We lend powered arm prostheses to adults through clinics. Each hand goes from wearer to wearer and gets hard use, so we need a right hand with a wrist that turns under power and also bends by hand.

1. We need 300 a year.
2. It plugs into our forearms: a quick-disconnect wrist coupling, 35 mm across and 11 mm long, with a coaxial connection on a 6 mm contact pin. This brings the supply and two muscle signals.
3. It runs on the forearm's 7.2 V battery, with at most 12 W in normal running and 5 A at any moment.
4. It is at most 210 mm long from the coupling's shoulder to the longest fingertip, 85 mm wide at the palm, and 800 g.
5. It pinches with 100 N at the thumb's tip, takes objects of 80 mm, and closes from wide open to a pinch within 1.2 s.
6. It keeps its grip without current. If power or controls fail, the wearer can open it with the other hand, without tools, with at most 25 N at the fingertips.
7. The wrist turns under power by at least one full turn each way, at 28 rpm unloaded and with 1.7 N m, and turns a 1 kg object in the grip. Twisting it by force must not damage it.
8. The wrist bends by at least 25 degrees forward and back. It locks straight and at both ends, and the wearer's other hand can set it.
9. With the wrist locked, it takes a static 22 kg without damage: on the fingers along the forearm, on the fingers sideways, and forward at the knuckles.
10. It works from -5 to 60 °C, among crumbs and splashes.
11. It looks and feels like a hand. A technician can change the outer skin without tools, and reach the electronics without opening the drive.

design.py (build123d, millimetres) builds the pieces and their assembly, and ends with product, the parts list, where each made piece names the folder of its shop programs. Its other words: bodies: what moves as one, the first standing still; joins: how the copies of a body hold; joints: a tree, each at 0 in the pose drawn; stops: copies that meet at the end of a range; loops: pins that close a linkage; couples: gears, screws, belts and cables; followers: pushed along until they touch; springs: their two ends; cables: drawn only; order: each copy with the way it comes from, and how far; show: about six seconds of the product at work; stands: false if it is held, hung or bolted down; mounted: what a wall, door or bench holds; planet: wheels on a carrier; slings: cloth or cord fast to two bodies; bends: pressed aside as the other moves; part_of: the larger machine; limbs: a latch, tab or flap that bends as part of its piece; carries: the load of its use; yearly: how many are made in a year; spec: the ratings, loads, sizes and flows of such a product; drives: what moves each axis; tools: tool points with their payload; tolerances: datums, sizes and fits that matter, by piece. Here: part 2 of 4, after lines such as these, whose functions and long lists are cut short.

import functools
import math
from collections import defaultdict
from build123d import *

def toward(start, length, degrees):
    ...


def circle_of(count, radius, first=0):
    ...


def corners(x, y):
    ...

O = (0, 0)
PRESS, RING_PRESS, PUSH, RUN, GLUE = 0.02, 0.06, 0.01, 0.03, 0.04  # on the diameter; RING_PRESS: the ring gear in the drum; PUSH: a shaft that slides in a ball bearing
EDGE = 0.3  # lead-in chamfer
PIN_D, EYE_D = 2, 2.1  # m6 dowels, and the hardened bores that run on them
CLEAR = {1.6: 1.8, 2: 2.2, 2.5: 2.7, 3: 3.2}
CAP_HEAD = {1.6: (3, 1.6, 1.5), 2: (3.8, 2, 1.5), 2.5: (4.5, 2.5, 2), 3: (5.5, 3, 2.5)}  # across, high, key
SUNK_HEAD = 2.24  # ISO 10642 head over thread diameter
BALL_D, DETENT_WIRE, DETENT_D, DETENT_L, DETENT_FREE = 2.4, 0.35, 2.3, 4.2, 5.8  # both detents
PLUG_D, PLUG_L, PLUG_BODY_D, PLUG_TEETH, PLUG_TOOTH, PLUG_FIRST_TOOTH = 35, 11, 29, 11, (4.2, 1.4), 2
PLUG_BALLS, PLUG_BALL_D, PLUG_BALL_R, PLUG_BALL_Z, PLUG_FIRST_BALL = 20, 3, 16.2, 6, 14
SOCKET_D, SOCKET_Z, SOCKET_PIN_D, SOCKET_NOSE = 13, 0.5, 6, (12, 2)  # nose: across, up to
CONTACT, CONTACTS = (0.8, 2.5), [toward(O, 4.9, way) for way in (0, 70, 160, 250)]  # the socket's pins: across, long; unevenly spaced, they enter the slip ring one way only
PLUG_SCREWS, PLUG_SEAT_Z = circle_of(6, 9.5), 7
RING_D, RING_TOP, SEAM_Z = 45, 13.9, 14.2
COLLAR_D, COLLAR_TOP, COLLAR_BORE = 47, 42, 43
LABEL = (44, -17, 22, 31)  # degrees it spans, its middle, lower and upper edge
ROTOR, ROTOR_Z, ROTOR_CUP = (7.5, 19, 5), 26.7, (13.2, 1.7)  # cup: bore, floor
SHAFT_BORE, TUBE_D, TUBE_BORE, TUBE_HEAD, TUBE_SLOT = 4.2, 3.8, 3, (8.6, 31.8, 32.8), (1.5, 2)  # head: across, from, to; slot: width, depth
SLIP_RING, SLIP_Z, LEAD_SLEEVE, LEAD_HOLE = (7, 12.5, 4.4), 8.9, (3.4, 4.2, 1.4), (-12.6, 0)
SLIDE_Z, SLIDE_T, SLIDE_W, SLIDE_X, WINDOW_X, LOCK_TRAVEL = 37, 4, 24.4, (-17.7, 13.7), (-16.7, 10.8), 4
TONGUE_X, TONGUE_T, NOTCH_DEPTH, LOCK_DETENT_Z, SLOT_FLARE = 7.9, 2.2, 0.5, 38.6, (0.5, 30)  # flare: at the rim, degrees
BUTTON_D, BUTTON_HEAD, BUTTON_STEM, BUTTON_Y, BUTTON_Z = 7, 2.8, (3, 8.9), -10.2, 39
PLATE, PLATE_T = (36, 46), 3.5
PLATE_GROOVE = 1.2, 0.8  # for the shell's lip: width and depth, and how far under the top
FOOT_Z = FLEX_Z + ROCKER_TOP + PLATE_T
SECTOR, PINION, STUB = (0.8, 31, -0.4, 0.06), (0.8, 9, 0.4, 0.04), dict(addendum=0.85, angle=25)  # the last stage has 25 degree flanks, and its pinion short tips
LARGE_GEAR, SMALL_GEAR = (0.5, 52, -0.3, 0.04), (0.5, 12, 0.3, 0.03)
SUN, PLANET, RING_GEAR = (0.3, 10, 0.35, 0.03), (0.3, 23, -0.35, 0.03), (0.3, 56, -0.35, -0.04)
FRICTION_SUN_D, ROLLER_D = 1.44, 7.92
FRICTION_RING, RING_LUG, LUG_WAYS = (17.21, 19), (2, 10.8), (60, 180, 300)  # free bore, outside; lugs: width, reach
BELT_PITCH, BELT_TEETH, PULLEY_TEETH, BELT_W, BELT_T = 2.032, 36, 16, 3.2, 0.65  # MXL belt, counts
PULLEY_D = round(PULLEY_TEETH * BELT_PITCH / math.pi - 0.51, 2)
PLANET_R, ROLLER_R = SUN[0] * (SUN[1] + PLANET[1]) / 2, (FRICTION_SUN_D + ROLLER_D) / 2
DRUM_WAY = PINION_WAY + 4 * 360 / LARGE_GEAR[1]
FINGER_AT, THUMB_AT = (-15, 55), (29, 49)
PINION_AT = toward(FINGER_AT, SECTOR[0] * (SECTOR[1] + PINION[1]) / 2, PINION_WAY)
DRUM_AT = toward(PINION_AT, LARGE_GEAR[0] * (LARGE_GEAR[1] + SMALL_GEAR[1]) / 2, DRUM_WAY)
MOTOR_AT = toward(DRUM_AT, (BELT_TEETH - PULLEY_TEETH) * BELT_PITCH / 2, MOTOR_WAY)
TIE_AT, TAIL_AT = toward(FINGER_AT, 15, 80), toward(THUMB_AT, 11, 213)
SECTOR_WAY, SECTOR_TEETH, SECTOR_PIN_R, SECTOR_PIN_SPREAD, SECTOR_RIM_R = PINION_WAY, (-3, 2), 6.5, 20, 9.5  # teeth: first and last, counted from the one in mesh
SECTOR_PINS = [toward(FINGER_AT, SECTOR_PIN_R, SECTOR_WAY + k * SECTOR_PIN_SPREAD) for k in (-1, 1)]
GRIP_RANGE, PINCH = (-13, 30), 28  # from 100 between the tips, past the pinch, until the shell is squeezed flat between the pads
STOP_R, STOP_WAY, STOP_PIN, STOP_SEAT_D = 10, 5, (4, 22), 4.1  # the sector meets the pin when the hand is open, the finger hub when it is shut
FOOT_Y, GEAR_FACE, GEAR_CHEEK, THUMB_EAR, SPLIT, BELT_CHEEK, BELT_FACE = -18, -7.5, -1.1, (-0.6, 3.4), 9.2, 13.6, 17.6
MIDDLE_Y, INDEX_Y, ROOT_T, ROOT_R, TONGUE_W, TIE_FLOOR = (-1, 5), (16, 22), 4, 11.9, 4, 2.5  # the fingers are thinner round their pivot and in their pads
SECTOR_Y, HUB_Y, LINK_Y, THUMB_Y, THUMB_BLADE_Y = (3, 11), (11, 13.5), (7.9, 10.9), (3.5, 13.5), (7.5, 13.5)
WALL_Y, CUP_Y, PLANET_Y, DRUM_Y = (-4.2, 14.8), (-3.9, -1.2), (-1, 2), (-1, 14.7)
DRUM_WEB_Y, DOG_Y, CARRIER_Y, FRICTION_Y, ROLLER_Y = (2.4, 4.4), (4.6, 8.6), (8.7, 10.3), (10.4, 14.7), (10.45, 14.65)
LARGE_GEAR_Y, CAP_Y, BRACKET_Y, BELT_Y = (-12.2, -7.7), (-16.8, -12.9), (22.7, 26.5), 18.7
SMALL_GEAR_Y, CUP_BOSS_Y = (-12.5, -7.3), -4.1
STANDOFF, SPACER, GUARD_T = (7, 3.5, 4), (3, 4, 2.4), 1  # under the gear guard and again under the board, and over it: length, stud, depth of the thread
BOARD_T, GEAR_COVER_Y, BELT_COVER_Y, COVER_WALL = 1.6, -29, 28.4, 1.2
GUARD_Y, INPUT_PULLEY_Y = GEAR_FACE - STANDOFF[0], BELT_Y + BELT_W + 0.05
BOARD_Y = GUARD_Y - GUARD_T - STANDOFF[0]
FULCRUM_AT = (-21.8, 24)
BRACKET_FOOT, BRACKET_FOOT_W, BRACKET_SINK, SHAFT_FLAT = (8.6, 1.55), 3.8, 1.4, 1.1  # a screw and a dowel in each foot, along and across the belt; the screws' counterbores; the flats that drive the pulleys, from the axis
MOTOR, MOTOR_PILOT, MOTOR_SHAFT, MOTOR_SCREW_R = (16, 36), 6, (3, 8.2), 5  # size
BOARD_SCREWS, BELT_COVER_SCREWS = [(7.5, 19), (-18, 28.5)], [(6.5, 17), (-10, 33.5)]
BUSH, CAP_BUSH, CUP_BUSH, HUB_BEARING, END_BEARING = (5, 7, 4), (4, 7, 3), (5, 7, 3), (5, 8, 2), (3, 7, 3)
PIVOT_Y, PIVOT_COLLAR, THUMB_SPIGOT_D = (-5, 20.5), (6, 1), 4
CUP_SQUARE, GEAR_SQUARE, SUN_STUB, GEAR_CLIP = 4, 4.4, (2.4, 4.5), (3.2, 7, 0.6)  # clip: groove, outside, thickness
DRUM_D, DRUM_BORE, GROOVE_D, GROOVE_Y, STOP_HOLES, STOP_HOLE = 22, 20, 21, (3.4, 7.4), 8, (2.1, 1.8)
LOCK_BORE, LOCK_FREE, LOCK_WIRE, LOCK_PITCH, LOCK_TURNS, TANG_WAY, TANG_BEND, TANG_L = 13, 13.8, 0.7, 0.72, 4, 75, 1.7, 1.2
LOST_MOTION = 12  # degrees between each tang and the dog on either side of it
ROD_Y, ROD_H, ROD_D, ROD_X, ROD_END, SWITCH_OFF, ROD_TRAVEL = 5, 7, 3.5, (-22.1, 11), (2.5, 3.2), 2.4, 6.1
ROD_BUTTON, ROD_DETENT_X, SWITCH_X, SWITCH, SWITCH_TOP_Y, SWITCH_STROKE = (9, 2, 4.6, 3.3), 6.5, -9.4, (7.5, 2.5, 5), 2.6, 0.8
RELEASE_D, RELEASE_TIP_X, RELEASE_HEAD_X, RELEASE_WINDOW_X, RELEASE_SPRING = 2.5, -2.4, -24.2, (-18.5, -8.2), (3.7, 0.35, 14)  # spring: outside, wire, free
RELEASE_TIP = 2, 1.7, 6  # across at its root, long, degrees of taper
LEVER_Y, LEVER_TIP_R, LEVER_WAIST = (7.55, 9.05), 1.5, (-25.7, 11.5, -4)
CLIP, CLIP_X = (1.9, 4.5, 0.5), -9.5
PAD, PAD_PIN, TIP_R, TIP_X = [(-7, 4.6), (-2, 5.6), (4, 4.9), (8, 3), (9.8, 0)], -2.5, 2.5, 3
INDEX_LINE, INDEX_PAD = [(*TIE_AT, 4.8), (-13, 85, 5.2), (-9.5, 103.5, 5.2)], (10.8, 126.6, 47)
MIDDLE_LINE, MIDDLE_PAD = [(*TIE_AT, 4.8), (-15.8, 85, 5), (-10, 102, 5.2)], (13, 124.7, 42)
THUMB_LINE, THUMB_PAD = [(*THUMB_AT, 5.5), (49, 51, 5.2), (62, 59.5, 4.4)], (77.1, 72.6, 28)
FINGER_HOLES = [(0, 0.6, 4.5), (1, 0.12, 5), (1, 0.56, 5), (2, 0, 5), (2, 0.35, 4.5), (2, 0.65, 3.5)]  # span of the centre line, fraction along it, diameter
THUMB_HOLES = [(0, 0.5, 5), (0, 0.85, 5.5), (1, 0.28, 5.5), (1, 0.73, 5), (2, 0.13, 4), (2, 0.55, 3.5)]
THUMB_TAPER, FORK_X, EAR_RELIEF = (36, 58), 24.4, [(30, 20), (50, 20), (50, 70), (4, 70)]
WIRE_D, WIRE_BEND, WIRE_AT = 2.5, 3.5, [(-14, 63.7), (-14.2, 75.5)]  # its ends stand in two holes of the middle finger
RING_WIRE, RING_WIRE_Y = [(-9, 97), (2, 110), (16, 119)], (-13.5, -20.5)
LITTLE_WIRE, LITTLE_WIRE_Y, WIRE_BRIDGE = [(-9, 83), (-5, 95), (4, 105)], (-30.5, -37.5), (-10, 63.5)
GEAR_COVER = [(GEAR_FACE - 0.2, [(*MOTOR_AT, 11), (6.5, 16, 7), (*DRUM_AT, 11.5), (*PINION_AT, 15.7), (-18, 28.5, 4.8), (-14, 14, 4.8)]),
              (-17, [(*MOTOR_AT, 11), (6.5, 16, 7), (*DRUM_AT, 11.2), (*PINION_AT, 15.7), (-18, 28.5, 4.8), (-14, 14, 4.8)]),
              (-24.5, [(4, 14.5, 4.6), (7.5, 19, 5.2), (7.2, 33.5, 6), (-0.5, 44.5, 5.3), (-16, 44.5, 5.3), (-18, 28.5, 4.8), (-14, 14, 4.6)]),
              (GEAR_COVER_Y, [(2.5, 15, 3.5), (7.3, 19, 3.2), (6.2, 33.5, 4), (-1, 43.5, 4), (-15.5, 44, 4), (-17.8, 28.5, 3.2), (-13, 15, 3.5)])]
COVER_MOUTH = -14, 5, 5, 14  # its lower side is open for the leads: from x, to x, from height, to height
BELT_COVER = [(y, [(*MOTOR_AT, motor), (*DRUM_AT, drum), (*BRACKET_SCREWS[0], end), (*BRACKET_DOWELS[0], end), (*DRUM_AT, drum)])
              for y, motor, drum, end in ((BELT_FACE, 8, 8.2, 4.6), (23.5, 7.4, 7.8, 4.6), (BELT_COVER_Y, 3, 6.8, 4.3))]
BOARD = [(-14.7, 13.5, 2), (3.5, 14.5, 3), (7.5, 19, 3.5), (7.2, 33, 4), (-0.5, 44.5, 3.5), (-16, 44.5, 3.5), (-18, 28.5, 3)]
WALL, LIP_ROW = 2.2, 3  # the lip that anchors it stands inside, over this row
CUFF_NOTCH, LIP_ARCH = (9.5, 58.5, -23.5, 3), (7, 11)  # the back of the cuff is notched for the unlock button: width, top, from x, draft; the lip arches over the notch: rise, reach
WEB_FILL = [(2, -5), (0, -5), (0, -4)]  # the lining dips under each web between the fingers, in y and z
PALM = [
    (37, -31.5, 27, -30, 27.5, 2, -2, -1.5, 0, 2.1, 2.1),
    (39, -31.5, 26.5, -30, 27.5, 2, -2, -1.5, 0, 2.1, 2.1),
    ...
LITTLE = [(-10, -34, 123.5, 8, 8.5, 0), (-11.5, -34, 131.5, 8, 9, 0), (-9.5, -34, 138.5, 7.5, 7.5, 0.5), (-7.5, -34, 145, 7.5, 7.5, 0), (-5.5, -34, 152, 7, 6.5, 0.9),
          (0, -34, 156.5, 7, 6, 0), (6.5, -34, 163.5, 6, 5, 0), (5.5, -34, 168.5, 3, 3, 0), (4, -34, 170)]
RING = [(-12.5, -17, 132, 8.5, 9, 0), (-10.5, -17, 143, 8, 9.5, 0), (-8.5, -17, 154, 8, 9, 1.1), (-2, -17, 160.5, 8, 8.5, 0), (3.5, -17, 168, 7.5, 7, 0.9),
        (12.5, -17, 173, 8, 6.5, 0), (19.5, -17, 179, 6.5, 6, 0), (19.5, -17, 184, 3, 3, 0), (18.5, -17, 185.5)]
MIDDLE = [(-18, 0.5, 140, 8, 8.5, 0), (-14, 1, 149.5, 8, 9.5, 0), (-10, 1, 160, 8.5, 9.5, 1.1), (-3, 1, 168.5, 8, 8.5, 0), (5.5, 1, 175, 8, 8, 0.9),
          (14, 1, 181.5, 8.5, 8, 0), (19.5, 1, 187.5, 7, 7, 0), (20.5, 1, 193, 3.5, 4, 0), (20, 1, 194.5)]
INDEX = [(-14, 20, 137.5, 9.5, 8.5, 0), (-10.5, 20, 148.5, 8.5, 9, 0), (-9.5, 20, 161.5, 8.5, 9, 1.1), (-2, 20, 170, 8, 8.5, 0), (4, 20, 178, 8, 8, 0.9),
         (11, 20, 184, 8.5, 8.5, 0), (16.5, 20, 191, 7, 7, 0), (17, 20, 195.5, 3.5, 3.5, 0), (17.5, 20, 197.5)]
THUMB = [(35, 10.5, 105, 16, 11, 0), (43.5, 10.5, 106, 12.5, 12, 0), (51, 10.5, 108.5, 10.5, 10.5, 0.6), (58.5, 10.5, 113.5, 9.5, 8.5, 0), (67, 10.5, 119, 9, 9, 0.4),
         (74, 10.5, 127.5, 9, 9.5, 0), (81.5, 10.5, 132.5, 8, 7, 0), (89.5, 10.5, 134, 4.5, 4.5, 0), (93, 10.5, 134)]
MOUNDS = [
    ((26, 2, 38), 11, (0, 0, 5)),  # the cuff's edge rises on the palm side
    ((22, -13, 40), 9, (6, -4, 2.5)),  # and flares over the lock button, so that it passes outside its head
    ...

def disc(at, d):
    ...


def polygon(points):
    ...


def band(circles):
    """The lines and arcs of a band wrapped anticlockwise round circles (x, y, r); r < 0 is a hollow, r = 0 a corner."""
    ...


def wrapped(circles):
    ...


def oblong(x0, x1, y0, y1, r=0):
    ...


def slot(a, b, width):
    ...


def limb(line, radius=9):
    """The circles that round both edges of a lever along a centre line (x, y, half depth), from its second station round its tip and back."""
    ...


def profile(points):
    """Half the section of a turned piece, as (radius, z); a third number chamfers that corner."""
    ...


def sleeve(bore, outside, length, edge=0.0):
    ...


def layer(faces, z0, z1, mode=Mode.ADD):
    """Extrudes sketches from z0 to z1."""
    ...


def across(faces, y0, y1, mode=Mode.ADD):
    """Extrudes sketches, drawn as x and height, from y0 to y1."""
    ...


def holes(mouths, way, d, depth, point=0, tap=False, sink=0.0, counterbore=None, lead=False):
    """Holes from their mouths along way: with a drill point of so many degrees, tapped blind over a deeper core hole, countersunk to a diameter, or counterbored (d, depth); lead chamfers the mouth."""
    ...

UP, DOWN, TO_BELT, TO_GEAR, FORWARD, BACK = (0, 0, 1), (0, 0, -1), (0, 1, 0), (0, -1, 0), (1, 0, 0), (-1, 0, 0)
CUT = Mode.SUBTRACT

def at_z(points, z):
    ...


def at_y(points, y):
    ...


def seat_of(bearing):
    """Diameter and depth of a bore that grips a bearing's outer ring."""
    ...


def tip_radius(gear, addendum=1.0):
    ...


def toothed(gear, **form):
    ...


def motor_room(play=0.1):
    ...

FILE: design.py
def make_input_bracket():
    """Its two dowels stand in holes that are reamed together with the drum's bore."""
    along, aside = BRACKET_FOOT
    screws, dowels = ([(k * along, k * side) for k in (-1, 1)] for side in (aside, -aside))
    with BuildPart() as bracket:
        layer(wrapped([(*p, 2.7) for p in corners(along, aside)]), *BRACKET_Y)
        layer([slot(a, b, BRACKET_FOOT_W) for a, b in zip(screws, dowels)], BELT_FACE, BRACKET_Y[0])
        holes([(0, 0, BRACKET_Y[0])], UP, 5.6, BRACKET_Y[1] - BRACKET_Y[0], counterbore=seat_of(END_BEARING), lead=True)
        holes(at_z(screws, BRACKET_Y[1]), DOWN, CLEAR[2], BRACKET_Y[1] - BELT_FACE, counterbore=(4.1, BRACKET_SINK))
        holes(at_z(dowels, BELT_FACE), UP, PIN_D, 4, point=140, lead=True)
    return bracket.part


def cover_body(stations, inset=0.0):
    """A dome through its stations; with an inset, the room inside it."""
    way, sections = math.copysign(1, stations[-1][0] - stations[0][0]), []
    for k, (y, circles) in enumerate(stations):
        y += way * inset * ((k == 0) * -0.2 - (k == len(stations) - 1))
        rim = Wire(band([(x, h, r - inset) for x, h, r in circles]))
        middle = Vector(stations[0][1][0][:2]) / 2 + Vector(DRUM_AT) / 2 + Vector(0, 2)
        fine = [rim @ (i / 360) for i in range(360)]
        nearest = lambda a: max(fine, key=lambda p: (p - middle).normalized().dot(Vector(toward(O, 1, a))))
        sections.append(Wire([Edge.make_spline([Vector(p.X, y, p.Y) for p in map(nearest, range(0, 360, 10))], periodic=True, parameters=list(range(37)))]))
    return Solid.make_loft(sections)


def make_gear_cover():
    """It closes over gears, motor and board, and its two bosses stand on the spacers that hold the board."""
    with BuildPart() as cover:
        add(cover_body(GEAR_COVER))
        add(cover_body(GEAR_COVER, COVER_WALL), mode=CUT)
        across([disc(p, 5) for p in BOARD_SCREWS], GEAR_COVER_Y + 0.5, BOARD_Y - BOARD_T - SPACER[0])
        across(oblong(*COVER_MOUTH, 1), GEAR_COVER_Y - 1, GEAR_FACE + 1, CUT)
        holes(at_y(BOARD_SCREWS, GEAR_COVER_Y), TO_BELT, 2.3, BOARD_Y - BOARD_T - GEAR_COVER_Y, sink=2 * SUNK_HEAD)
    return cover.part


def make_belt_cover():
    with BuildPart() as cover:
        add(cover_body(BELT_COVER))
        across(slot(*BELT_COVER_SCREWS, 5.6), BELT_FACE, BELT_FACE + 1.6)
        add(cover_body(BELT_COVER, COVER_WALL), mode=CUT)
        holes(at_y(BELT_COVER_SCREWS, BELT_FACE), TO_BELT, 2.3, 2)
    return cover.part


def make_board():
    with BuildPart() as board:
        layer(wrapped(BOARD), 0, BOARD_T)
        layer([disc(p, CLEAR[2]) for p in BOARD_SCREWS], 0, BOARD_T, CUT)
    return board.part


def make_gear_guard():
    """It stays on the chassis when the board comes off, and covers the large gear; the bearing cap's end stands in its hole."""
    right, left = BOARD_SCREWS
    with BuildPart() as guard:
        layer(wrapped([(*right, 2.8), (*DRUM_AT, 7.3), (*PINION_AT, tip_radius(LARGE_GEAR) + 0.2), (*left, 2.8)]), 0, GUARD_T)
        layer([motor_room(0.4), disc(DRUM_AT, 10.4), *(disc(p, CLEAR[2]) for p in BOARD_SCREWS)], 0, GUARD_T, CUT)
    return guard.part


# Grip drive: round pieces are drawn along their axis z, which lies along y in the hand

def beyond_flat(play=0):
    return oblong(SHAFT_FLAT + play / 2, 3, -3, 3)


def pulley_bore():
    return disc(O, MOTOR_SHAFT[0] + GLUE) - beyond_flat(GLUE)


def make_pulley():
    with BuildPart() as wheel:
        revolve(profile([(0, -0.6), (PULLEY_D / 2 + 0.9, -0.6), (PULLEY_D / 2 + 0.9, 0), (PULLEY_D / 2, 0), (PULLEY_D / 2, BELT_W + 0.1), (0, BELT_W + 0.1)]), Axis.Z)
        layer(pulley_bore(), -0.6, BELT_W + 0.1, CUT)
        layer([slot(a, b, 1.1) for a, b in zip(circle_of(PULLEY_TEETH, PULLEY_D / 2 - 0.1), circle_of(PULLEY_TEETH, PULLEY_D / 2 + 0.5))], 0, BELT_W + 0.1, CUT)
    return wheel.part


def make_input_shaft():
    """Its nose is the sun of the friction stage."""
    nose, r, top = FRICTION_SUN_D / 2, END_BEARING[0] / 2, BRACKET_Y[0] + END_BEARING[2]
    with BuildPart() as shaft:
        revolve(profile([(0, FRICTION_Y[0]), (nose, FRICTION_Y[0], 0.15), (nose, WALL_Y[1]), (r, WALL_Y[1] + r - nose), (r, top, EDGE), (0, top)]), Axis.Z)
        layer(beyond_flat(), WALL_Y[1], INPUT_PULLEY_Y + 0.6, CUT)
    return shaft.part


def make_roller():
    bore, width = EYE_D / 2, ROLLER_Y[1] - ROLLER_Y[0]
    with BuildPart() as roller:
        revolve(profile([(bore, 0), (ROLLER_D / 2, 0, 0.1), (ROLLER_D / 2, width, 0.1), (bore, width)]), Axis.Z)
    return roller.part


def lugs(width, reach):
    return [Rot(0, 0, way) * oblong(FRICTION_RING[1] / 2 - 0.5, reach, -width / 2, width / 2) for way in LUG_WAYS]


def make_friction_ring():
    """A thin spring: the rollers stretch it by 0.07, so it presses evenly and follows their wear. Three lugs centre it in the drum and take its torque."""
    width = FRICTION_Y[1] - FRICTION_Y[0]
    with BuildPart() as ring:
        layer([disc(O, FRICTION_RING[1]), *lugs(*RING_LUG)], 0, width)
        fillet([e for e in ring.edges().filter_by(Axis.Z) if math.hypot(e.center().X, e.center().Y) < RING_LUG[1] and abs(e.center().Y) > 0.01], 0.8)
        holes([(0, 0, width)], DOWN, FRICTION_RING[0], width, sink=FRICTION_RING[0] + 0.3)
    return ring.part


def tang_sector(offset, turn):
    """The wedge about +x whose sides are parallel to the back-lock spring's tangs, turned by so many degrees and offset from the axis."""
    way = TANG_WAY + turn
    apex = (offset / math.sin(math.radians(way)), 0)
    return polygon([apex, toward(apex, 10, -way), (12, 0), toward(apex, 10, way)])


def make_roller_carrier():
    """A dog pulls either tang of the back-lock spring, which winds the spring smaller and takes it along."""
    with BuildPart() as carrier:
        layer(disc(O, LOCK_BORE - 0.3), *CARRIER_Y)
        layer(disc(O, 9.2) - disc(O, 6.5), DOG_Y[0], CARRIER_Y[0])
        layer([tang_sector(TANG_BEND - LOCK_WIRE / 2, LOST_MOTION), polygon([O, toward(O, 10, 104), (-12, 0), toward(O, 10, -104)])], DOG_Y[0], CARRIER_Y[0], CUT)
        holes(at_z(circle_of(3, ROLLER_R), CARRIER_Y[1]), DOWN, PIN_D - PRESS, CARRIER_Y[1] - CARRIER_Y[0])
    return carrier.part


def make_lock_hub():
    """The back-lock's output: its dog pushes either tang into the coils, which opens the spring against the drum."""
    journal = (HUB_BEARING[0] - RUN) / 2
    with BuildPart() as hub:
        revolve(profile([(0, DRUM_WEB_Y[0]), (journal, DRUM_WEB_Y[0], EDGE), (journal, DRUM_WEB_Y[1]), (3, DRUM_WEB_Y[1]), (3, DOG_Y[1]), (0, DOG_Y[1])]), Axis.Z)
        layer(disc(O, 10.4) & tang_sector(TANG_BEND + LOCK_WIRE / 2, -LOST_MOTION), *DOG_Y)
        fillet([e for e in hub.edges().filter_by(Axis.Z) if math.hypot(e.center().X, e.center().Y) < 3.1 and abs(e.center().Y) > 0.01], 1.05)
        layer(disc(O, SUN_STUB[0]), DRUM_WEB_Y[0], DOG_Y[1], CUT)
    return hub.part


LOCK_COIL_R, LOCK_SWEEP = (LOCK_BORE - LOCK_WIRE) / 2, 360 * (LOCK_TURNS + 1) - 2 * TANG_WAY


def make_back_lock_spring():
    """Close-wound coils with a tang bent inward at each end; it drags in the drum's bore with 24 N mm, and holds 15 N m at the fingers from a friction of 0.07 on."""
    height = LOCK_PITCH * LOCK_SWEEP / 360
    with BuildPart() as spring:
        revolve(Pos(0, 0, -LOCK_WIRE / 2) * sleeve(LOCK_BORE - 2 * LOCK_WIRE, LOCK_BORE, height + LOCK_WIRE), Axis.Z)
        for way, z in ((1, 0), (-1, height)):
            out, aside = Vector(toward(O, 1, way * TANG_WAY)), Vector(toward(O, 1, way * (TANG_WAY - 90)))
            knee = out * (LOCK_COIL_R - TANG_BEND) + aside * TANG_BEND + Vector(0, 0, z)
            path = Wire([Edge.make_line(knee - out * TANG_L, knee), Edge.make_tangent_arc(knee, out, knee + (out - aside) * TANG_BEND)])
            sweep(Plane(knee - out * TANG_L, z_dir=out) * disc(O, LOCK_WIRE - 0.04), path)
    return spring.part


def make_sun():
    stub, end = (SUN_STUB[0] + PRESS) / 2, DRUM_WEB_Y[0] + SUN_STUB[1]
    with BuildPart() as sun:
        layer(toothed(SUN), PLANET_Y[0], DRUM_WEB_Y[0])
        revolve(profile([(0, DRUM_WEB_Y[0]), (stub, DRUM_WEB_Y[0]), (stub, end, EDGE), (0, end)]), Axis.Z)
    return sun.part


def make_planet():
    with BuildPart() as planet:
        layer(toothed(PLANET), *PLANET_Y)
        layer(disc(O, EYE_D), *PLANET_Y, CUT)
    return planet.part


RING_GEAR_DEPTHS = dict(addendum=1.25, dedendum=0.8)


def make_ring_gear():
    with BuildPart() as ring:
        revolve(Pos(0, 0, DRUM_Y[0]) * sleeve(10, DRUM_BORE + RING_PRESS, DRUM_WEB_Y[0] - 0.3 - DRUM_Y[0], EDGE), Axis.Z)
        layer(toothed(RING_GEAR, **RING_GEAR_DEPTHS), DRUM_Y[0], DRUM_WEB_Y[0], CUT)
    return ring.part


GEAR_WASHER, ROLLER_WASHER = (7.8, DRUM_BORE - 0.4, 0.3), (LOCK_BORE + 0.2, DRUM_BORE - 0.4, 0.8)


def ring_of(bore, outside, length, edge=0.0):
    with BuildPart() as ring:
        revolve(sleeve(bore, outside, length, edge), Axis.Z)
    return ring.part


def make_gear_washer():
    return ring_of(*GEAR_WASHER)


def make_roller_washer():
    return ring_of(*ROLLER_WASHER)


def make_drum():
    r, bore, floor, (low, high) = DRUM_D / 2, DRUM_BORE / 2, GROOVE_D / 2, GROOVE_Y
    step, seat = FRICTION_Y[0] - ROLLER_WASHER[2], seat_of(HUB_BEARING)[0] / 2
    with BuildPart() as drum:
        revolve(profile([(bore, DRUM_Y[0], 0.2), (r, DRUM_Y[0], EDGE), (r, low), (floor, low), (floor, high), (r, high), (r, DRUM_Y[1], EDGE), (bore, DRUM_Y[1], 0.2), (bore, step), (LOCK_BORE / 2, step, EDGE),
                         (LOCK_BORE / 2, DRUM_WEB_Y[1]), (seat, DRUM_WEB_Y[1]), (seat, DRUM_WEB_Y[0], EDGE), (bore, DRUM_WEB_Y[0])]), Axis.Z)
        layer(lugs(RING_LUG[0] + 0.1, r + 1), FRICTION_Y[0] - 0.1, DRUM_Y[1], CUT)
        for x, y in circle_of(STOP_HOLES, 1):
            holes([(x * floor, y * floor, ROD_Y)], (-x, -y, 0), *STOP_HOLE, point=118)
    return drum.part


def make_planet_cup():
    r, boss = PLANET_R + 3.5, CUP_BOSS_Y
    with BuildPart() as cup:
        revolve(profile([(0, boss), (3.1, boss), (3.1, CUP_Y[0]), (r, CUP_Y[0], EDGE), (r, CUP_Y[1], EDGE), (0, CUP_Y[1])]), Axis.Z)
        layer(polygon(corners(CUP_SQUARE / 2, CUP_SQUARE / 2)), boss, CUP_Y[1], CUT)
        holes(at_z(circle_of(3, PLANET_R), CUP_Y[1]), DOWN, PIN_D - PRESS, CUP_Y[1] - CUP_Y[0])
    return cup.part


def flats(square, z0, z1):
    """Mills a shaft's end square."""
    layer(disc(O, 2 * square) - polygon(corners(square / 2, square / 2)), z0, z1, CUT)


def make_output_pinion():
    """It runs in a bush on either side of its teeth, and comes in from outside; the cup is then pressed on its square."""
    end, r, top = (CAP_BUSH[0] - RUN) / 2, (CUP_BUSH[0] - RUN) / 2, CAP_Y[1] - CAP_BUSH[2]
    with BuildPart() as shaft:
        revolve(profile([(0, top), (end, top, EDGE), (end, SMALL_GEAR_Y[0]), (r, SMALL_GEAR_Y[0]), (r, CUP_Y[1], EDGE), (0, CUP_Y[1])]), Axis.Z)
        layer(toothed(SMALL_GEAR), *SMALL_GEAR_Y)
        flats(CUP_SQUARE + PRESS, CUP_BOSS_Y, CUP_Y[1])
    return shaft.part


def make_large_gear():
    """It slides off its square once the clip is out, and uncovers two of the chassis screws."""
    with BuildPart() as gear:
        layer(toothed(LARGE_GEAR), *LARGE_GEAR_Y)
        layer([wrapped([(*p, 0.6) for p in corners(GEAR_SQUARE / 2 - 0.6, GEAR_SQUARE / 2 - 0.6)]), *(disc(p, 5.5) for p in circle_of(6, 7.3))], *LARGE_GEAR_Y, CUT)
    return gear.part


GEAR_GROOVE = LARGE_GEAR_Y[0] - GEAR_CLIP[2] - 0.05, LARGE_GEAR_Y[0]


def make_pinion_shaft():
    r, groove, (low, high) = (BUSH[0] - RUN) / 2, GEAR_CLIP[0] / 2, GEAR_GROOVE
    with BuildPart() as shaft:
        revolve(profile([(0, low - 1.2), (r, low - 1.2, EDGE), (r, low), (groove, low), (groove, high), (r, high), (r, BELT_FACE - 0.1, EDGE), (0, BELT_FACE - 0.1)]), Axis.Z)
        layer(toothed(PINION, **STUB), GEAR_CHEEK + 0.1, BELT_CHEEK - 0.1)
        flats(GEAR_SQUARE - RUN, low - 1.2, LARGE_GEAR_Y[1])
    return shaft.part


def stop_seat(grip):
    """Where the stop pin beds in a piece that turns with the fingers, at one end of their range."""
    return toward(toward(FINGER_AT, STOP_R, STOP_WAY + grip), (STOP_SEAT_D - STOP_PIN[0]) / 2, STOP_WAY + grip - math.copysign(90, grip))


def sector_plate(rim):
    """Its teeth are as wide as the pinion's, and reach over the middle finger's tail and the hub."""
    pitch, pins, wide = 360 / SECTOR[1], [toward(O, SECTOR_PIN_R, k * SECTOR_PIN_SPREAD) for k in (-1, 1)], (MIDDLE_Y[0], HUB_Y[1])
    first, last, seat = (SECTOR_TEETH[0] - 0.6) * pitch, (SECTOR_TEETH[1] + 0.5) * pitch, Vector(stop_seat(GRIP_RANGE[0])) - Vector(FINGER_AT)
    seat = toward(O, seat.length, SECTOR_WAY - math.degrees(math.atan2(seat.Y, seat.X)))
    outline = (rim & wrapped([(0, 0, 5.5), (*toward(O, 11, first), 0), (*toward(O, 18, first), 0), (*toward(O, 18, last), 0), (*toward(O, 11, last), 0)])) - disc(seat, STOP_SEAT_D)
    with BuildPart() as sector:
        layer(outline, *SECTOR_Y)
        layer(outline - disc(O, 2 * SECTOR_RIM_R), *wide)
        holes([(0, 0, SECTOR_Y[0])], UP, BUSH[0] - PRESS, SECTOR_Y[1] - SECTOR_Y[0], counterbore=(PIVOT_COLLAR[0] + 0.2, PIVOT_COLLAR[1] + 0.1), sink=BUSH[0] - PRESS + 2 * EDGE)
        holes(at_z(pins, SECTOR_Y[1]), DOWN, 3 - PRESS, SECTOR_Y[1] - SECTOR_Y[0], lead=True)
    return sector.part


def make_sector():
    return sector_plate(toothed(SECTOR, angle=STUB["angle"]))


# Fingers and thumb, drawn in their places over the foot

def digit(root, line, pad, root_at):
    """The outline of a finger or the thumb; it ends in a parallel tongue that carries the pad."""
    neck, tip = (*toward(pad, PAD[0][0] - 2, pad[2]), TIP_R), (*toward(pad, TIP_X, pad[2]), TIP_R)
    return wrapped(root + limb([root_at, *line, neck, tip]))


def lightening(line, pad, places):
    line = [*line, toward(pad, PAD[0][0] - 2, pad[2])]
    return [disc([a + (b - a) * f for a, b in zip(line[k][:2], line[k + 1][:2])], d) for k, f, d in places]


def tongue(pad, y):
    """Thins a finger or the thumb where its pad sits."""
    room = Pos(*pad[:2]) * Rot(0, 0, pad[2]) * oblong(PAD[0][0], TIP_X + 5, -6, 6)
    for side in (y[0], y[1] - (y[1] - y[0] - TONGUE_W) / 2):
        across(room, side, side + (y[1] - y[0] - TONGUE_W) / 2, CUT)
    across(disc(toward(pad, PAD_PIN, pad[2]), PIN_D - PRESS), *y, CUT)


def finger(line, pad, y, root, lighter, tie_side):
    """tie_side: the way from the face that the tie pin enters to the other."""
    inner, outer = y[::tie_side]
    with BuildPart() as part:
        across(digit(root, line, pad, root[0]), *y)
        across(disc(FINGER_AT, 2 * ROOT_R), *sorted((inner, outer - tie_side * ROOT_T)), CUT)
        across(lightening(line, pad, lighter), *y, CUT)
        tongue(pad, y)
        holes(at_y([TIE_AT], inner), (0, tie_side, 0), CLEAR[3], y[1] - y[0], counterbore=(5, y[1] - y[0] - TIE_FLOOR), lead=True)
    return part.part


def make_index_finger():
    """It is screwed to the ends of pivot and tie pin."""
    with BuildPart() as part:
        add(finger(INDEX_LINE, INDEX_PAD, INDEX_Y, [(*FINGER_AT, 6)], FINGER_HOLES, 1))
        holes(at_y([FINGER_AT], INDEX_Y[1] - ROOT_T), TO_BELT, CLEAR[3], ROOT_T, counterbore=(BUSH[0], PIVOT_Y[1] - INDEX_Y[1] + ROOT_T), lead=True)
    return part.part


FINGER_TAIL = [(*FINGER_AT, 6), *((*p, 2.7) for p in SECTOR_PINS)]


def make_middle_finger():
    """Its tail is pinned to the sector, a hollow clears the stop pin, and it holds the wire of the ring and little finger."""
    root, hollow = MIDDLE_Y[0] + ROOT_T, (*toward(stop_seat(GRIP_RANGE[1]), 3.9, STOP_WAY), -6.2)
    with BuildPart() as part:
        add(finger(MIDDLE_LINE, MIDDLE_PAD, MIDDLE_Y, [*FINGER_TAIL, hollow], FINGER_HOLES[1:], -1))
        holes(at_y([FINGER_AT], root), TO_GEAR, BUSH[0] - PRESS, ROOT_T, lead=True)
        holes(at_y(SECTOR_PINS, root), TO_GEAR, 3 - PRESS, ROOT_T, lead=True)
        holes(at_y(WIRE_AT, MIDDLE_Y[0]), TO_BELT, WIRE_D + 0.05, MIDDLE_Y[1] - MIDDLE_Y[0], lead=True)
        holes([(WIRE_AT[0][0] - 5.5, MIDDLE_Y[0] + ROOT_T / 2, WIRE_AT[0][1])], FORWARD, 2, 5.5, tap=True)
    return part.part


def make_finger_hub():
    """With the middle finger it forms the fork that holds sector and link; its horn meets the stop pin when the hand is shut."""
    seat = stop_seat(GRIP_RANGE[1])
    with BuildPart() as hub:
        across(wrapped([*FINGER_TAIL, (*seat, -STOP_SEAT_D / 2), (*toward(seat, 3.7, 100), 1.5), (*TIE_AT, 4.5)]), *HUB_Y)
        holes(at_y([FINGER_AT], HUB_Y[0]), TO_BELT, BUSH[0] - PRESS, HUB_Y[1] - HUB_Y[0], lead=True)
        holes(at_y([TIE_AT], HUB_Y[0]), TO_BELT, 5, HUB_Y[1] - HUB_Y[0], lead=True)
        holes(at_y(SECTOR_PINS, HUB_Y[1]), TO_GEAR, 3 - PRESS, HUB_Y[1] - HUB_Y[0], lead=True)
    return hub.part

def make_finger_pivot():
    """Middle finger, sector and hub are pressed on up to its collar; its journals run in the bushes."""
    journal, seat, collar, (low, high) = (BUSH[0] - RUN) / 2, BUSH[0] / 2, PIVOT_COLLAR[0] / 2, PIVOT_Y
    with BuildPart() as pivot:
        revolve(profile([(0, low), (journal, low, EDGE), (journal, MIDDLE_Y[0]), (seat, MIDDLE_Y[0]), (seat, SECTOR_Y[0]), (collar, SECTOR_Y[0]), (collar, SECTOR_Y[0] + PIVOT_COLLAR[1]),
                         (seat, SECTOR_Y[0] + PIVOT_COLLAR[1]), (seat, HUB_Y[1]), (journal, HUB_Y[1]), (journal, high, EDGE), (0, high)]), Axis.Z)
        holes([(0, 0, high)], DOWN, 3, 5.3, tap=True)
    return pivot.part


def make_thumb_pivot():
    """Its spigot is pressed into the chassis's ear up to the shoulder."""
    journal, spigot = (BUSH[0] - RUN) / 2, THUMB_SPIGOT_D / 2
    with BuildPart() as pivot:
        revolve(profile([(0, THUMB_EAR[0]), (spigot, THUMB_EAR[0], EDGE), (spigot, THUMB_EAR[1]), (journal, THUMB_EAR[1]), (journal, BELT_FACE - 0.2, EDGE), (0, BELT_FACE - 0.2)]), Axis.Z)
    return pivot.part


TIE_Y = MIDDLE_Y[0] + TIE_FLOOR, INDEX_Y[1] - TIE_FLOOR


def make_tie_pin():
    r = (5 - RUN) / 2
    with BuildPart() as pin:
        revolve(profile([(0, TIE_Y[0]), (r, TIE_Y[0], EDGE), (r, TIE_Y[1], EDGE), (0, TIE_Y[1])]), Axis.Z)
        holes([(0, 0, TIE_Y[0])], UP, 3, 6.3, tap=True)
        holes([(0, 0, TIE_Y[1])], DOWN, 3, 6.3, tap=True)
    return pin.part


def make_thumb():
    """Its bushes are pressed in flush from both sides."""
    with BuildPart() as thumb:
        across(digit([(*TAIL_AT, 3.2)], THUMB_LINE, THUMB_PAD, (*TAIL_AT, 3.2)), *THUMB_Y)
        layer(polygon([(THUMB_TAPER[0], THUMB_Y[0]), (THUMB_TAPER[1], THUMB_BLADE_Y[0]), (100, THUMB_BLADE_Y[0]), (100, THUMB_Y[0])]), 30, 90, CUT)
        layer(oblong(10, FORK_X, LINK_Y[0] - 0.1, LINK_Y[1] + 0.1), 30, 70, CUT)
        across(lightening(THUMB_LINE, THUMB_PAD, THUMB_HOLES), *THUMB_Y, CUT)
        tongue(THUMB_PAD, THUMB_BLADE_Y)
        for y, way in zip(THUMB_Y, (TO_BELT, TO_GEAR)):
            holes(at_y([THUMB_AT], y), way, BUSH[1], (THUMB_Y[1] - THUMB_Y[0]) / 2, lead=True)
        holes(at_y([TAIL_AT], THUMB_Y[1]), TO_GEAR, 3 - PRESS, THUMB_Y[1] - THUMB_Y[0], lead=True)
    return thumb.part


def make_link():
    """Its waist passes between the stop pin and the web of the thumb."""
    length = math.dist(TIE_AT, TAIL_AT)
    with BuildPart() as link:
        layer(wrapped([(0, 0, 4.2), (14, -13.6, -12), (length, 0, 2.9), (14, 14.2, -12)]), *LINK_Y)
        layer([disc(O, 5), disc((length, 0), 3 + RUN)], *LINK_Y, CUT)
    return link.part


def wire_path():
    """From one hole of the middle finger up and down the ring finger, up and down the little finger, and back into the other hole."""
    ring, little = [WIRE_AT[1], *RING_WIRE], [WIRE_BRIDGE, *LITTLE_WIRE]
    return [*at_y(WIRE_AT[1:], MIDDLE_Y[1]), *at_y(ring, RING_WIRE_Y[0]), *at_y([*RING_WIRE[::-1], WIRE_BRIDGE], RING_WIRE_Y[1]),
            *at_y(little, LITTLE_WIRE_Y[0]), *at_y([*LITTLE_WIRE[::-1], WIRE_AT[0]], LITTLE_WIRE_Y[1]), *at_y(WIRE_AT[:1], MIDDLE_Y[0] + ROOT_T)]


WIRE_PATH = wire_path()


def wire_bends(path=WIRE_PATH, radius=WIRE_BEND):
    """For each corner of the wire: where its bend starts, its middle, and where it ends."""
    bends = []
    for a, b, c in zip(*(map(Vector, path[k:]) for k in range(3))):
        into, out = (b - a).normalized(), (c - b).normalized()
        half = math.radians(into.get_angle(out)) / 2
        bends.append((b - into * radius * math.tan(half), b + (out - into).normalized() * radius * (1 / math.cos(half) - 1), b + out * radius * math.tan(half)))
    return bends


def make_finger_wire():
    """A springy frame for the ring and little finger; its two ends, 12 apart, keep it from turning."""
    edges, last = [], Vector(WIRE_PATH[0])
    for start, middle, end in wire_bends():
        if (start - last).length > 1e-6:
            edges.append(Edge.make_line(last, start))
        edges.append(Edge.make_three_point_arc(start, middle, end))
        last = end
    with BuildPart() as wire:
        with BuildSketch(Plane(WIRE_PATH[0], z_dir=TO_GEAR)):
            Circle(WIRE_D / 2)
        sweep(path=Wire(edges + [Edge.make_line(last, WIRE_PATH[-1])]))
    return wire.part


def pad_socket():
    return slot((PAD[0][0] - 8, 0), (TIP_X, 0), 2 * TIP_R)


def pad_body():
    with BuildPart() as body:
        with BuildSketch():
            with BuildLine():
                Spline(*PAD, tangents=[(1, 0.3), (0, -1)])
                Polyline(PAD[-1], (PAD[0][0], 0), PAD[0])
            make_face()
        revolve(axis=Axis.X)
    return body.part


def make_fingertip_pad():
    with BuildPart() as pad:
        add(pad_body())
        across(pad_socket(), -TONGUE_W / 2, TONGUE_W / 2, CUT)
        across(disc((PAD_PIN, 0), 2), -8, 8, CUT)
    return pad.part


# Switch and safety release

def make_switch_rod():
    """Drawn along z, which lies along x in the hand. A neck frees the switch's plunger, three grooves take the detent (on, off, released), and both pegs are knurled."""
    r, end, (back, front), neck = ROD_D / 2, (ROD_END[0] + 0.06) / 2, ROD_X, ROD_D / 2 - SWITCH_STROKE
    grooves = [p for x in (ROD_DETENT_X - ROD_TRAVEL, ROD_DETENT_X - SWITCH_OFF, ROD_DETENT_X) for p in ((r, x - 0.75), (r - 0.45, x - 0.75), (r - 0.45, x + 0.75), (r, x + 0.75))]
    with BuildPart() as rod:
        revolve(profile([(0, back - ROD_END[1]), (end, back - ROD_END[1], EDGE), (end, back), (r, back, EDGE), (r, SWITCH_X - 1.9), (neck, SWITCH_X - 0.5), (neck, SWITCH_X + 1.1), (r, SWITCH_X + 1.1), *grooves,
                         (r, front, EDGE), (end, front), (end, front + ROD_END[1], EDGE), (0, front + ROD_END[1])]), Axis.Z)
    return rod.part


def make_switch_button():
    d, head, hub_d, hub = ROD_BUTTON
    with BuildPart() as button:
        revolve(profile([(0, 0), (hub_d / 2, 0), (hub_d / 2, hub), (d / 2, hub), (d / 2, hub + head, 0.8), (0, hub + head)]), Axis.Z)
        holes([(0, 0, 0)], UP, ROD_END[0], ROD_END[1] + 0.3, point=140)
    return button.part


def make_release_pin():
    """Its tip is tapered, so that the drum's load helps to push it out, but not by itself."""
    r, groove, (root, long, taper) = RELEASE_D / 2, CLIP[0] / 2, RELEASE_TIP
    with BuildPart() as pin:
        revolve(profile([(0, RELEASE_HEAD_X - 1.2), (3.6, RELEASE_HEAD_X - 1.2, EDGE), (3.6, RELEASE_HEAD_X), (r, RELEASE_HEAD_X), (r, CLIP_X - 0.05), (groove, CLIP_X - 0.05), (groove, CLIP_X + CLIP[2]), (r, CLIP_X + CLIP[2]),
                         (r, RELEASE_TIP_X - long), (root / 2, RELEASE_TIP_X - long), (root / 2 - long * math.tan(math.radians(taper)), RELEASE_TIP_X, 0.15), (0, RELEASE_TIP_X)]), Axis.Z)
    return pin.part


LEVER_ENDS = (ROD_X[0] - ROD_BUTTON[3] + SWITCH_OFF + LEVER_TIP_R + 0.1, ROD_H), (RELEASE_HEAD_X + LEVER_TIP_R, DRUM_AT[1])


def make_release_lever():
    """It doubles the push of the switch button on its lower tip, and its waist clears the button's rim."""
    with BuildPart() as lever:
        across(wrapped([(*LEVER_ENDS[0], LEVER_TIP_R), (*FULCRUM_AT, 2.4), (*LEVER_ENDS[1], LEVER_TIP_R), (*FULCRUM_AT, 2.4), LEVER_WAIST]), *LEVER_Y)
        across(disc(FULCRUM_AT, PIN_D + RUN), *LEVER_Y, CUT)
    return lever.part


RELEASE_SPRING_L = CLIP_X - RELEASE_WINDOW_X[0]


def make_release_spring():
    return ring_of(RELEASE_SPRING[0] - 2 * RELEASE_SPRING[1], RELEASE_SPRING[0], RELEASE_SPRING_L)


def make_detent_spring():
    return ring_of(DETENT_D - 2 * DETENT_WIRE, DETENT_D, DETENT_L)


# Bought pieces

def key_socket(key, top, depth):
    layer(polygon(circle_of(6, key / math.sqrt(3))), top - depth, top, CUT)


def cap_screw(d, length):
    head, high, key = CAP_HEAD[d]
    with BuildPart() as screw:
        revolve(profile([(0, -length), (d / 2, -length, 0.12 * d), (d / 2, 0), (head / 2, 0), (head / 2, high, 0.07 * d), (0, high)]), Axis.Z)
        key_socket(key, high, 0.55 * high)
    return screw.part


def sunk_screw(d, length):
    with BuildPart() as screw:
        revolve(profile([(0, -length), (d / 2, -length, 0.1 * d), (d / 2, d * (1 - SUNK_HEAD) / 2), (d * SUNK_HEAD / 2, 0), (0, 0)]), Axis.Z)
        key_socket(0.62 * d, 0, 0.44 * d)
    return screw.part


def set_screw(d, length):
    with BuildPart() as screw:
        revolve(profile([(0, -length), (d / 2, -length, 0.12 * d), (d / 2, 0), (0, 0)]), Axis.Z)
        key_socket(d / 2, 0, 1.17)
    return screw.part


def dowel(d, length):
    with BuildPart() as pin:
        revolve(profile([(0, 0), (d / 2, 0, d / 10), (d / 2, length, d / 10), (0, length)]), Axis.Z)
    return pin.part


def ball(d):
    with BuildPart() as sphere:
        Sphere(d / 2)
    return sphere.part


def inner_ring(bore, outside, width):
    return ring_of(bore, bore + (outside - bore) * 0.325, width)


def outer_ring(bore, outside, width):
    """With its shields, which lie below its faces."""
    shield, race = (bore + (outside - bore) * 0.325) / 2 + 0.05, (outside - (outside - bore) * 0.325) / 2
    with BuildPart() as ring:
        revolve(profile([(race, 0), (outside / 2, 0), (outside / 2, width), (race, width), (race, width - 0.3), (shield, width - 0.3), (shield, 0.3), (race, 0.3)]), Axis.Z)
    return ring.part


def e_clip(groove, outside, thickness):
    throat, mouth = 0.37 * groove, 0.62 * groove
    with BuildPart() as clip:
        layer(disc(O, outside) - disc(O, groove) - polygon([(0, -throat), (outside, -mouth), (outside, mouth), (0, throat)]), 0, thickness)
    return clip.part


def make_plug_body():
    """It slides over the coaxial socket, and its shoulder keeps that plugged in."""
    r, bore, nose, shoulder = (PLUG_BODY_D - RUN) / 2, SOCKET_D / 2 + 0.05, SOCKET_NOSE[0] / 2 + 0.05, SOCKET_NOSE[1] - 0.15
    with BuildPart() as body:
        revolve(profile([(nose, 0.5), (r, 0.5, EDGE), (r, PLUG_L + 0.6, EDGE), (bore, PLUG_L + 0.6, EDGE), (bore, shoulder), (nose, shoulder)]), Axis.Z)
        holes(at_z(PLUG_SCREWS, 0.5), UP, CLEAR[2.5], PLUG_L + 0.1, counterbore=(4.9, PLUG_SEAT_Z - 0.5))
    return body.part


def make_plug_cage():
    r, bore, (width, high) = PLUG_D / 2, (PLUG_BODY_D - RUN) / 2, PLUG_TOOTH
    with BuildPart() as cage:
        revolve(profile([(bore, 0), (r - 0.6, 0), (r - 0.6, high), (r, high + 0.8), (r, PLUG_L - 0.1), (bore, PLUG_L - 0.1)]), Axis.Z)
        gaps = [PLUG_FIRST_TOOTH + 360 * (k + 0.5) / PLUG_TEETH for k in range(PLUG_TEETH)]
        gap = 2 * math.pi * (r - 0.6) / PLUG_TEETH - width
        layer([Rot(0, 0, a) * oblong(bore - 1, r, -gap / 2, gap / 2) for a in gaps], 0, high, CUT)
        layer([slot(a, b, PLUG_BALL_D + 0.04) for a, b in zip(circle_of(PLUG_BALLS, PLUG_BALL_R, PLUG_FIRST_BALL), circle_of(PLUG_BALLS, PLUG_BALL_R + 0.4, PLUG_FIRST_BALL))], PLUG_BALL_Z - PLUG_BALL_D / 2, PLUG_L - 1.6, CUT)
    return cage.part


def make_coaxial_socket():
    """Its four pins plug into the slip ring's stator, and its top is relieved under the rotor."""
    r, nose, bore, relief = SOCKET_D / 2, SOCKET_NOSE[0] / 2, SOCKET_PIN_D / 2, SLIP_RING[0] / 2 + 0.4
    with BuildPart() as socket:
        revolve(profile([(bore, SOCKET_Z), (nose, SOCKET_Z, EDGE), (nose, SOCKET_NOSE[1]), (r, SOCKET_NOSE[1]), (r, SLIP_Z), (relief, SLIP_Z), (relief, SLIP_Z - 1), (0, SLIP_Z - 1), (0, SOCKET_Z + 6), (bore, SOCKET_Z + 6)]), Axis.Z)
        layer([disc(p, CONTACT[0]) for p in CONTACTS], SLIP_Z, SLIP_Z + CONTACT[1])
    return socket.part


def make_slip_ring_stator():
    with BuildPart() as stator:
        revolve(sleeve(SLIP_RING[0] + 0.06, *SLIP_RING[1:]), Axis.Z)
        holes(at_z(CONTACTS, 0), UP, CONTACT[0], CONTACT[1] + 0.5, lead=True)
    return stator.part


def make_slip_ring_rotor():
    """Two lugs in its bore lie in the wire tube's slot."""
    with BuildPart() as rotor:
        layer(disc(O, SLIP_RING[0]) - disc(O, TUBE_D + 0.1), 0, SLIP_RING[2])
        layer(polygon(corners(TUBE_D / 2 + 0.5, TUBE_SLOT[0] / 2 - 0.05)), 0, SLIP_RING[2] - 0.3)
        layer(disc(O, TUBE_BORE), 0, SLIP_RING[2], CUT)
    return rotor.part


def make_rotator_rotor():
    (bore, outside, height), (cup, floor) = ROTOR, ROTOR_CUP
    with BuildPart() as rotor:
        revolve(profile([(bore / 2, 0), (outside / 2, 0), (outside / 2, height), (cup / 2, height), (cup / 2, floor), (bore / 2, floor)]), Axis.Z)
    return rotor.part


def o_ring(bore, cord):
    with BuildPart() as ring:
        Torus((bore + cord) / 2, cord / 2)
    return ring.part


def make_label():
    span, _, low, high = LABEL
    with BuildPart() as label:
        revolve(profile([(COLLAR_D / 2, low), (COLLAR_D / 2 + 0.15, low), (COLLAR_D / 2 + 0.15, high), (COLLAR_D / 2, high)]), Axis.Z, span)
    return label.part


def make_grip_motor():
    with BuildPart() as case:
        revolve(profile([(0, -MOTOR[1]), (MOTOR[0] / 2, -MOTOR[1], 0.5), (MOTOR[0] / 2, 0, EDGE), (MOTOR_PILOT / 2, 0), (MOTOR_PILOT / 2, 1), (MOTOR_SHAFT[0] / 2 + 0.03, 1), (MOTOR_SHAFT[0] / 2 + 0.03, -10), (0, -10)]), Axis.Z)
        holes([(0, k * MOTOR_SCREW_R, 0) for k in (-1, 1)], DOWN, 1.6, 3.2)
    return case.part


def make_grip_motor_shaft():
    with BuildPart() as shaft:
        layer(disc(O, MOTOR_SHAFT[0]), -10, MOTOR_SHAFT[1])
        layer(beyond_flat(), BELT_Y - 0.65 - WALL_Y[1], MOTOR_SHAFT[1], CUT)
    return shaft.part


def make_belt():
    ends = O, (math.dist(DRUM_AT, MOTOR_AT), 0)
    with BuildPart() as belt:
        layer(slot(*ends, PULLEY_D + 2 * BELT_T) - slot(*ends, PULLEY_D), 0, BELT_W)
    return belt.part


def make_standoff(length, stud, depth):
    with BuildPart() as post:
        layer(polygon(circle_of(6, 2)), 0, length)
        layer(disc(O, 2), -stud, 0)
        holes([(0, 0, length)], DOWN, 2, depth)
    return post.part


def make_switch():
    with BuildPart() as switch:
        layer(polygon(corners(SWITCH[0] / 2, SWITCH[1] / 2)), -SWITCH[2], 0)
        layer([disc((k * 2.5, 0), 0.8) for k in (-1, 1)], -SWITCH[2] - 3, -SWITCH[2])
        holes([(0, 0, 0)], DOWN, 1.46, 2.5)
    return switch.part


def make_switch_plunger():
    with BuildPart() as plunger:
        layer(disc(O, 1.4), -2.7, -0.7)
        with Locations((0, 0, -0.7)):
            Sphere(0.7)
    return plunger.part


# Shell: a smooth surface over a control cage, which is laid through the rows of the palm and the digits

def palm_ring(z, back, front, ulnar, radial, crest, ulnar_x, radial_x, drop, full, cup):
    """Twenty points round the palm: nine across its face, one on the thumb's edge, nine across the back, one on the other edge."""
    spine = (ulnar + radial) / 2 + 3
    quarters = [(7, ulnar_x, crest, front, ulnar, cup, 1), (3, radial_x, crest, front, radial, full, -1), (5, radial_x, spine, back, radial, full, 1), (5, ulnar_x, spine, back, ulnar, full, -1)]
    points = []
    for count, x0, y0, x1, y1, power, way in quarters:
        turns = [k * math.pi / 120 for k in range(61)][::way]
        fine = [(x0 + (x1 - x0) * math.sin(t) ** (2 / power), y0 + (y1 - y0) * math.cos(t) ** (2 / power)) for t in turns]
        steps = [math.dist(a, b) for a, b in zip(fine, fine[1:])]
        for k in range(1, count + 1):
            left, i = sum(steps) * k / count, 0
            while i < len(steps) - 1 and left > steps[i]:
                left, i = left - steps[i], i + 1
            x, y = (a + (b - a) * left / steps[i] for a, b in zip(fine[i], fine[i + 1]))
            points.append(Vector(x, y, z - drop * (max(crest - y, 0) / (crest - ulnar)) ** 2))
    return points


def digit_rings(rows, count, pad_side):
    """Rings of points along a finger or the thumb, and its tip; a crease is a narrow fold on the side of the pad."""
    centres, turns = [Vector(r[:3]) for r in rows], [2 * math.pi * i / count for i in range(count)]
    swell, plain, rings = 3 / (2 + math.cos(turns[1])), [], []
    for k, (_, _, _, wide, deep, _) in enumerate(rows[:-1]):
        along = (centres[k + 1] - centres[max(k - 1, 0)]).normalized()
        out = Vector(0, 1, 0).cross(along).normalized()
        plain.append([centres[k] + (out * (deep * math.cos(t)) + along.cross(out) * (wide * math.sin(t))) * swell for t in turns])
    for k, (ring, row) in enumerate(zip(plain, rows)):
        if row[5]:
            low, high = ([p + (q - p) * 0.25 for p, q in zip(ring, plain[j])] for j in (k - 1, k + 1))
            fold = [(a + b + p * 2) / 4 - (p - centres[k]).normalized() * (row[5] * max(0.2 + 0.8 * pad_side * math.cos(t), 0)) for a, p, b, t in zip(low, ring, high, turns)]
            rings += [low, fold, high]
        else:
            rings.append(ring)
    return rings, centres[-1]


def cage():
    """The points and four-sided fields of the hand's control cage, open at the cuff."""
    points, fields = [], []

    def add(ring):
        points.extend(ring)
        return list(range(len(points) - len(ring), len(points)))

    def strip(low, high, skip=()):
        fields.extend((low[i - 1], low[i], high[i], high[i - 1]) for i in range(len(low)) if i not in skip)

    def grow(loop, rings, tip):
        for ring in rings:
            strip(loop, loop := add(ring))
        end = add([tip])[0]
        fields.extend((end, loop[i - 2], loop[i - 1], loop[i]) for i in range(0, len(loop), 2))

    palm = [add(palm_ring(*row)) for row in PALM]
    fingers = [digit_rings(rows, 8, 1) for rows in (LITTLE, RING, MIDDLE, INDEX)]
    roots = [rings[0] for rings, _ in fingers]
    webs = [[roots[0][i] for i in (7, 6, 5)], *([(a[i] + b[8 - i]) / 2 for i in (1, 2, 3)] for a, b in zip(roots, roots[1:])), [roots[3][i] for i in (1, 2, 3)]]
    webs, faces, backs = [add(w) for w in webs], add([r[0] for r in roots]), add([r[4] for r in roots])
    palm.append([*(i for w, f in zip(webs, faces) for i in (w[0], f)), *webs[4], *(i for w, b in zip(webs[3::-1], backs[::-1]) for i in (b, w[2])), webs[0][1]])
    for k, (low, high) in enumerate(zip(palm, palm[1:])):
        strip(low, high, range(5, 9) if k in (7, 8) else ())
    for k, (rings, tip) in enumerate(fingers):
        grow([faces[k], *webs[k + 1], backs[k], *webs[k][::-1]], rings[1:], tip)
    grow([*palm[7][6:9], palm[8][8], *palm[9][8:3:-1], palm[8][4], *palm[7][4:6]], *digit_rings(THUMB, 12, -1))
    for centre, reach, shift in MOUNDS:
        points = [p + Vector(shift) * math.exp(-(math.dist(p, centre) / reach) ** 2) for p in points]
    return points, fields


def patches(points, fields):
    """A smooth bicubic patch, as 4 x 4 poles, for each field of a closed cage."""
    around, inner = defaultdict(list), {}
    for field in fields:
        for k in range(4):
            around[field[k]].append(field[k:] + field[:k])
    for a, fan in around.items():
        for _, b, c, d in fan:
            inner[a, b] = (points[a] * len(fan) + (points[b] + points[d]) * 2 + points[c]) / (len(fan) + 5)
    behind = {(a, d): inner[a, b] for fan in around.values() for a, b, _, d in fan}
    node = {a: sum((inner[a, f[1]] for f in fan), Vector()) / len(fan) for a, fan in around.items()}
    edge = lambda a, b: (inner[a, b] + behind[a, b]) / 2
    return [[[node[a], edge(a, d), edge(d, a), node[d]], [edge(a, b), inner[a, b], inner[d, a], edge(d, c)],
             [edge(b, a), inner[b, c], inner[c, d], edge(c, d)], [node[b], edge(b, c), edge(c, b), node[c]]] for a, b, c, d in fields]


def closed_cage(outer, skin, inner, lined):
    """Outside, the rim of the cuff and inside as one cage."""
    n = len(outer)
    rim = [(i, (i - 1) % 20, n + (i - 1) % 20, n + i) for i in range(20)]
    return outer + inner, skin + rim + [tuple(n + i for i in f[::-1]) for f in lined]


def lining(outer, fields):
    """The cage of the shell's inside, moved until its surface lies one wall under the skin, in creases and webs too."""
    normals = defaultdict(Vector)
    for a, b, c, d in fields:
        for i in (a, b, c, d):
            normals[i] += (outer[c] - outer[a]).cross(outer[d] - outer[b]).normalized()
    inner = [p - normals[i].normalized() * WALL if i in normals else p for i, p in enumerate(outer)]
    middle = lambda patch: sum((p * (u * v / 64) for row, u in zip(patch, (1, 3, 3, 1)) for p, v in zip(row, (1, 3, 3, 1))), Vector())
    for _ in range(4):
        surface, shifts = patches(*closed_cage(outer, fields, inner, fields)), defaultdict(list)
        for field, out, under in zip(fields, surface, surface[len(fields) + 20:]):
            normal = (out[2][2] - out[1][1]).cross(out[1][2] - out[2][1]).normalized()
            for i in field:
                shifts[i].append(middle(out) - normal * WALL - middle(under))
        inner = [p + sum(shifts[i], Vector()) / len(shifts[i]) if i >= 40 and i in shifts else p for i, p in enumerate(inner)]
    for web, dip in enumerate(WEB_FILL, 1):
        for i, share in enumerate((0.7, 1, 0.7), 20 * len(PALM) + 3 * web):
            inner[i] += Vector(0, *dip) * share
    return inner


def arched(p):
    rise, reach = LIP_ARCH
    return p + Vector(0, 0, rise * math.exp(-((p.Y - BUTTON_Y) / reach) ** 2) * (p.X < 0))


def lip(low, high):
    """Four rings between two of the lining's, which reach in to the floor of the groove in the upper plate."""
    (width, under), spread = PLATE_GROOVE, (PLATE[1] - PLATE[0]) / 2
    top, wall = FOOT_Z - under, [Vector((a.X + b.X) / 2, (a.Y + b.Y) / 2) for a, b in zip(low, high)]
    centres = [Vector(0, max(-spread, min(spread, p.Y))) for p in wall]
    tip = goal = [p + (c + (p - c).normalized() * (PLATE[0] / 2 - width) - p) * (24 / 23) for p, c in zip(wall, centres)]
    for _ in range(4):
        tip = [p + g - (a + p * 4 + b) / 6 for a, p, b, g in zip(tip[-1:] + tip, tip, tip[1:] + tip[:1], goal)]
    level = lambda ring, z: [Vector(p.X, p.Y, z) for p in ring]
    return [*map(arched, level(wall, top - width - 0.7)), *level(tip, top - width), *level(tip, top), *map(arched, level(wall, top + 0.7))]


def shell_cage():
    """The shell's closed cage, and the number of its outer fields."""
    outer, skin = cage()
    inner, low, high = lining(outer, skin), 20 * LIP_ROW, 20 * LIP_ROW + 20
    starts = [low, *range(len(inner), len(inner) + 80, 20), high]
    strips = [(a + (i - 1) % 20, a + i, b + i, b + (i - 1) % 20) for a, b in zip(starts, starts[1:]) for i in range(20)]
    inner += lip(inner[low:high], inner[high:high + 20])
    inner[low:high + 20] = map(arched, inner[low:high + 20])
    return *closed_cage(outer, skin, inner, skin[:low] + strips + skin[high:]), len(skin)


def cuff_notch():
    """The unlock button swings up into it when the hand is bent back."""
    width, top, start, draft = CUFF_NOTCH
    return Solid.extrude_taper(Plane.YZ.offset(start) * slot((BUTTON_Y, SEAM_Z + 10), (BUTTON_Y, top - width / 2), width), (-20, 0, 0), -draft)


def make_shell():
    with BuildPart() as shell:
        add(Solid(Shell([Face.make_bezier_surface(p) for p in patches(*shell_cage()[:2])])), clean=False)
        add(cuff_notch(), mode=CUT, clean=False)
    return shell.part


# Places

HAND = Pos(0, 0, FOOT_Z)


def spot(at, y):
    """A point of the hand's mechanism in the product."""
    return [at[0], y, FOOT_Z + at[1]]


def on_axis(at, way=0, y=0, flip=False):
    """Lays a piece's z along y (or -y) through at, with its x toward way."""
    return Plane(spot(at, y), x_dir=(math.cos(math.radians(way)), 0, math.sin(math.radians(way))), z_dir=TO_GEAR if flip else TO_BELT).location


def facing(point, way):
    return Plane(point, z_dir=way).location


def pad_place(pad, y):
    return Pos(*spot(pad, y)) * Rot(0, -pad[2], 0)


def numbered(name, *numbers):
    return [f"{name}-{n}" for n in (numbers if len(numbers) > 1 else range(1, numbers[0] + 1))]


THIRDS, CUP_WAY = (0, 120, 240), DRUM_WAY + 180 + 180 / SMALL_GEAR[1]
PLANETS, ROLLERS = ([toward(DRUM_AT, r, first + a) for a in THIRDS] for r, first in ((PLANET_R, CUP_WAY), (ROLLER_R, 0)))
PADS = [(pad, sum(y) / 2) for pad, y in ((INDEX_PAD, INDEX_Y), (MIDDLE_PAD, MIDDLE_Y), (THUMB_PAD, THUMB_BLADE_Y))]
LINK_WAY = math.degrees(math.atan2(TAIL_AT[1] - TIE_AT[1], TAIL_AT[0] - TIE_AT[0]))
LOCK_BALL_Y = SLIDE_W / 2 - NOTCH_DEPTH + BALL_D / 2
ROD_BALL_Y = ROD_Y - ROD_D / 2 - math.sqrt((BALL_D / 2) ** 2 - 0.75 ** 2)
PLUNGER_Y = ROD_Y - ROD_D / 2 + SWITCH_STROKE
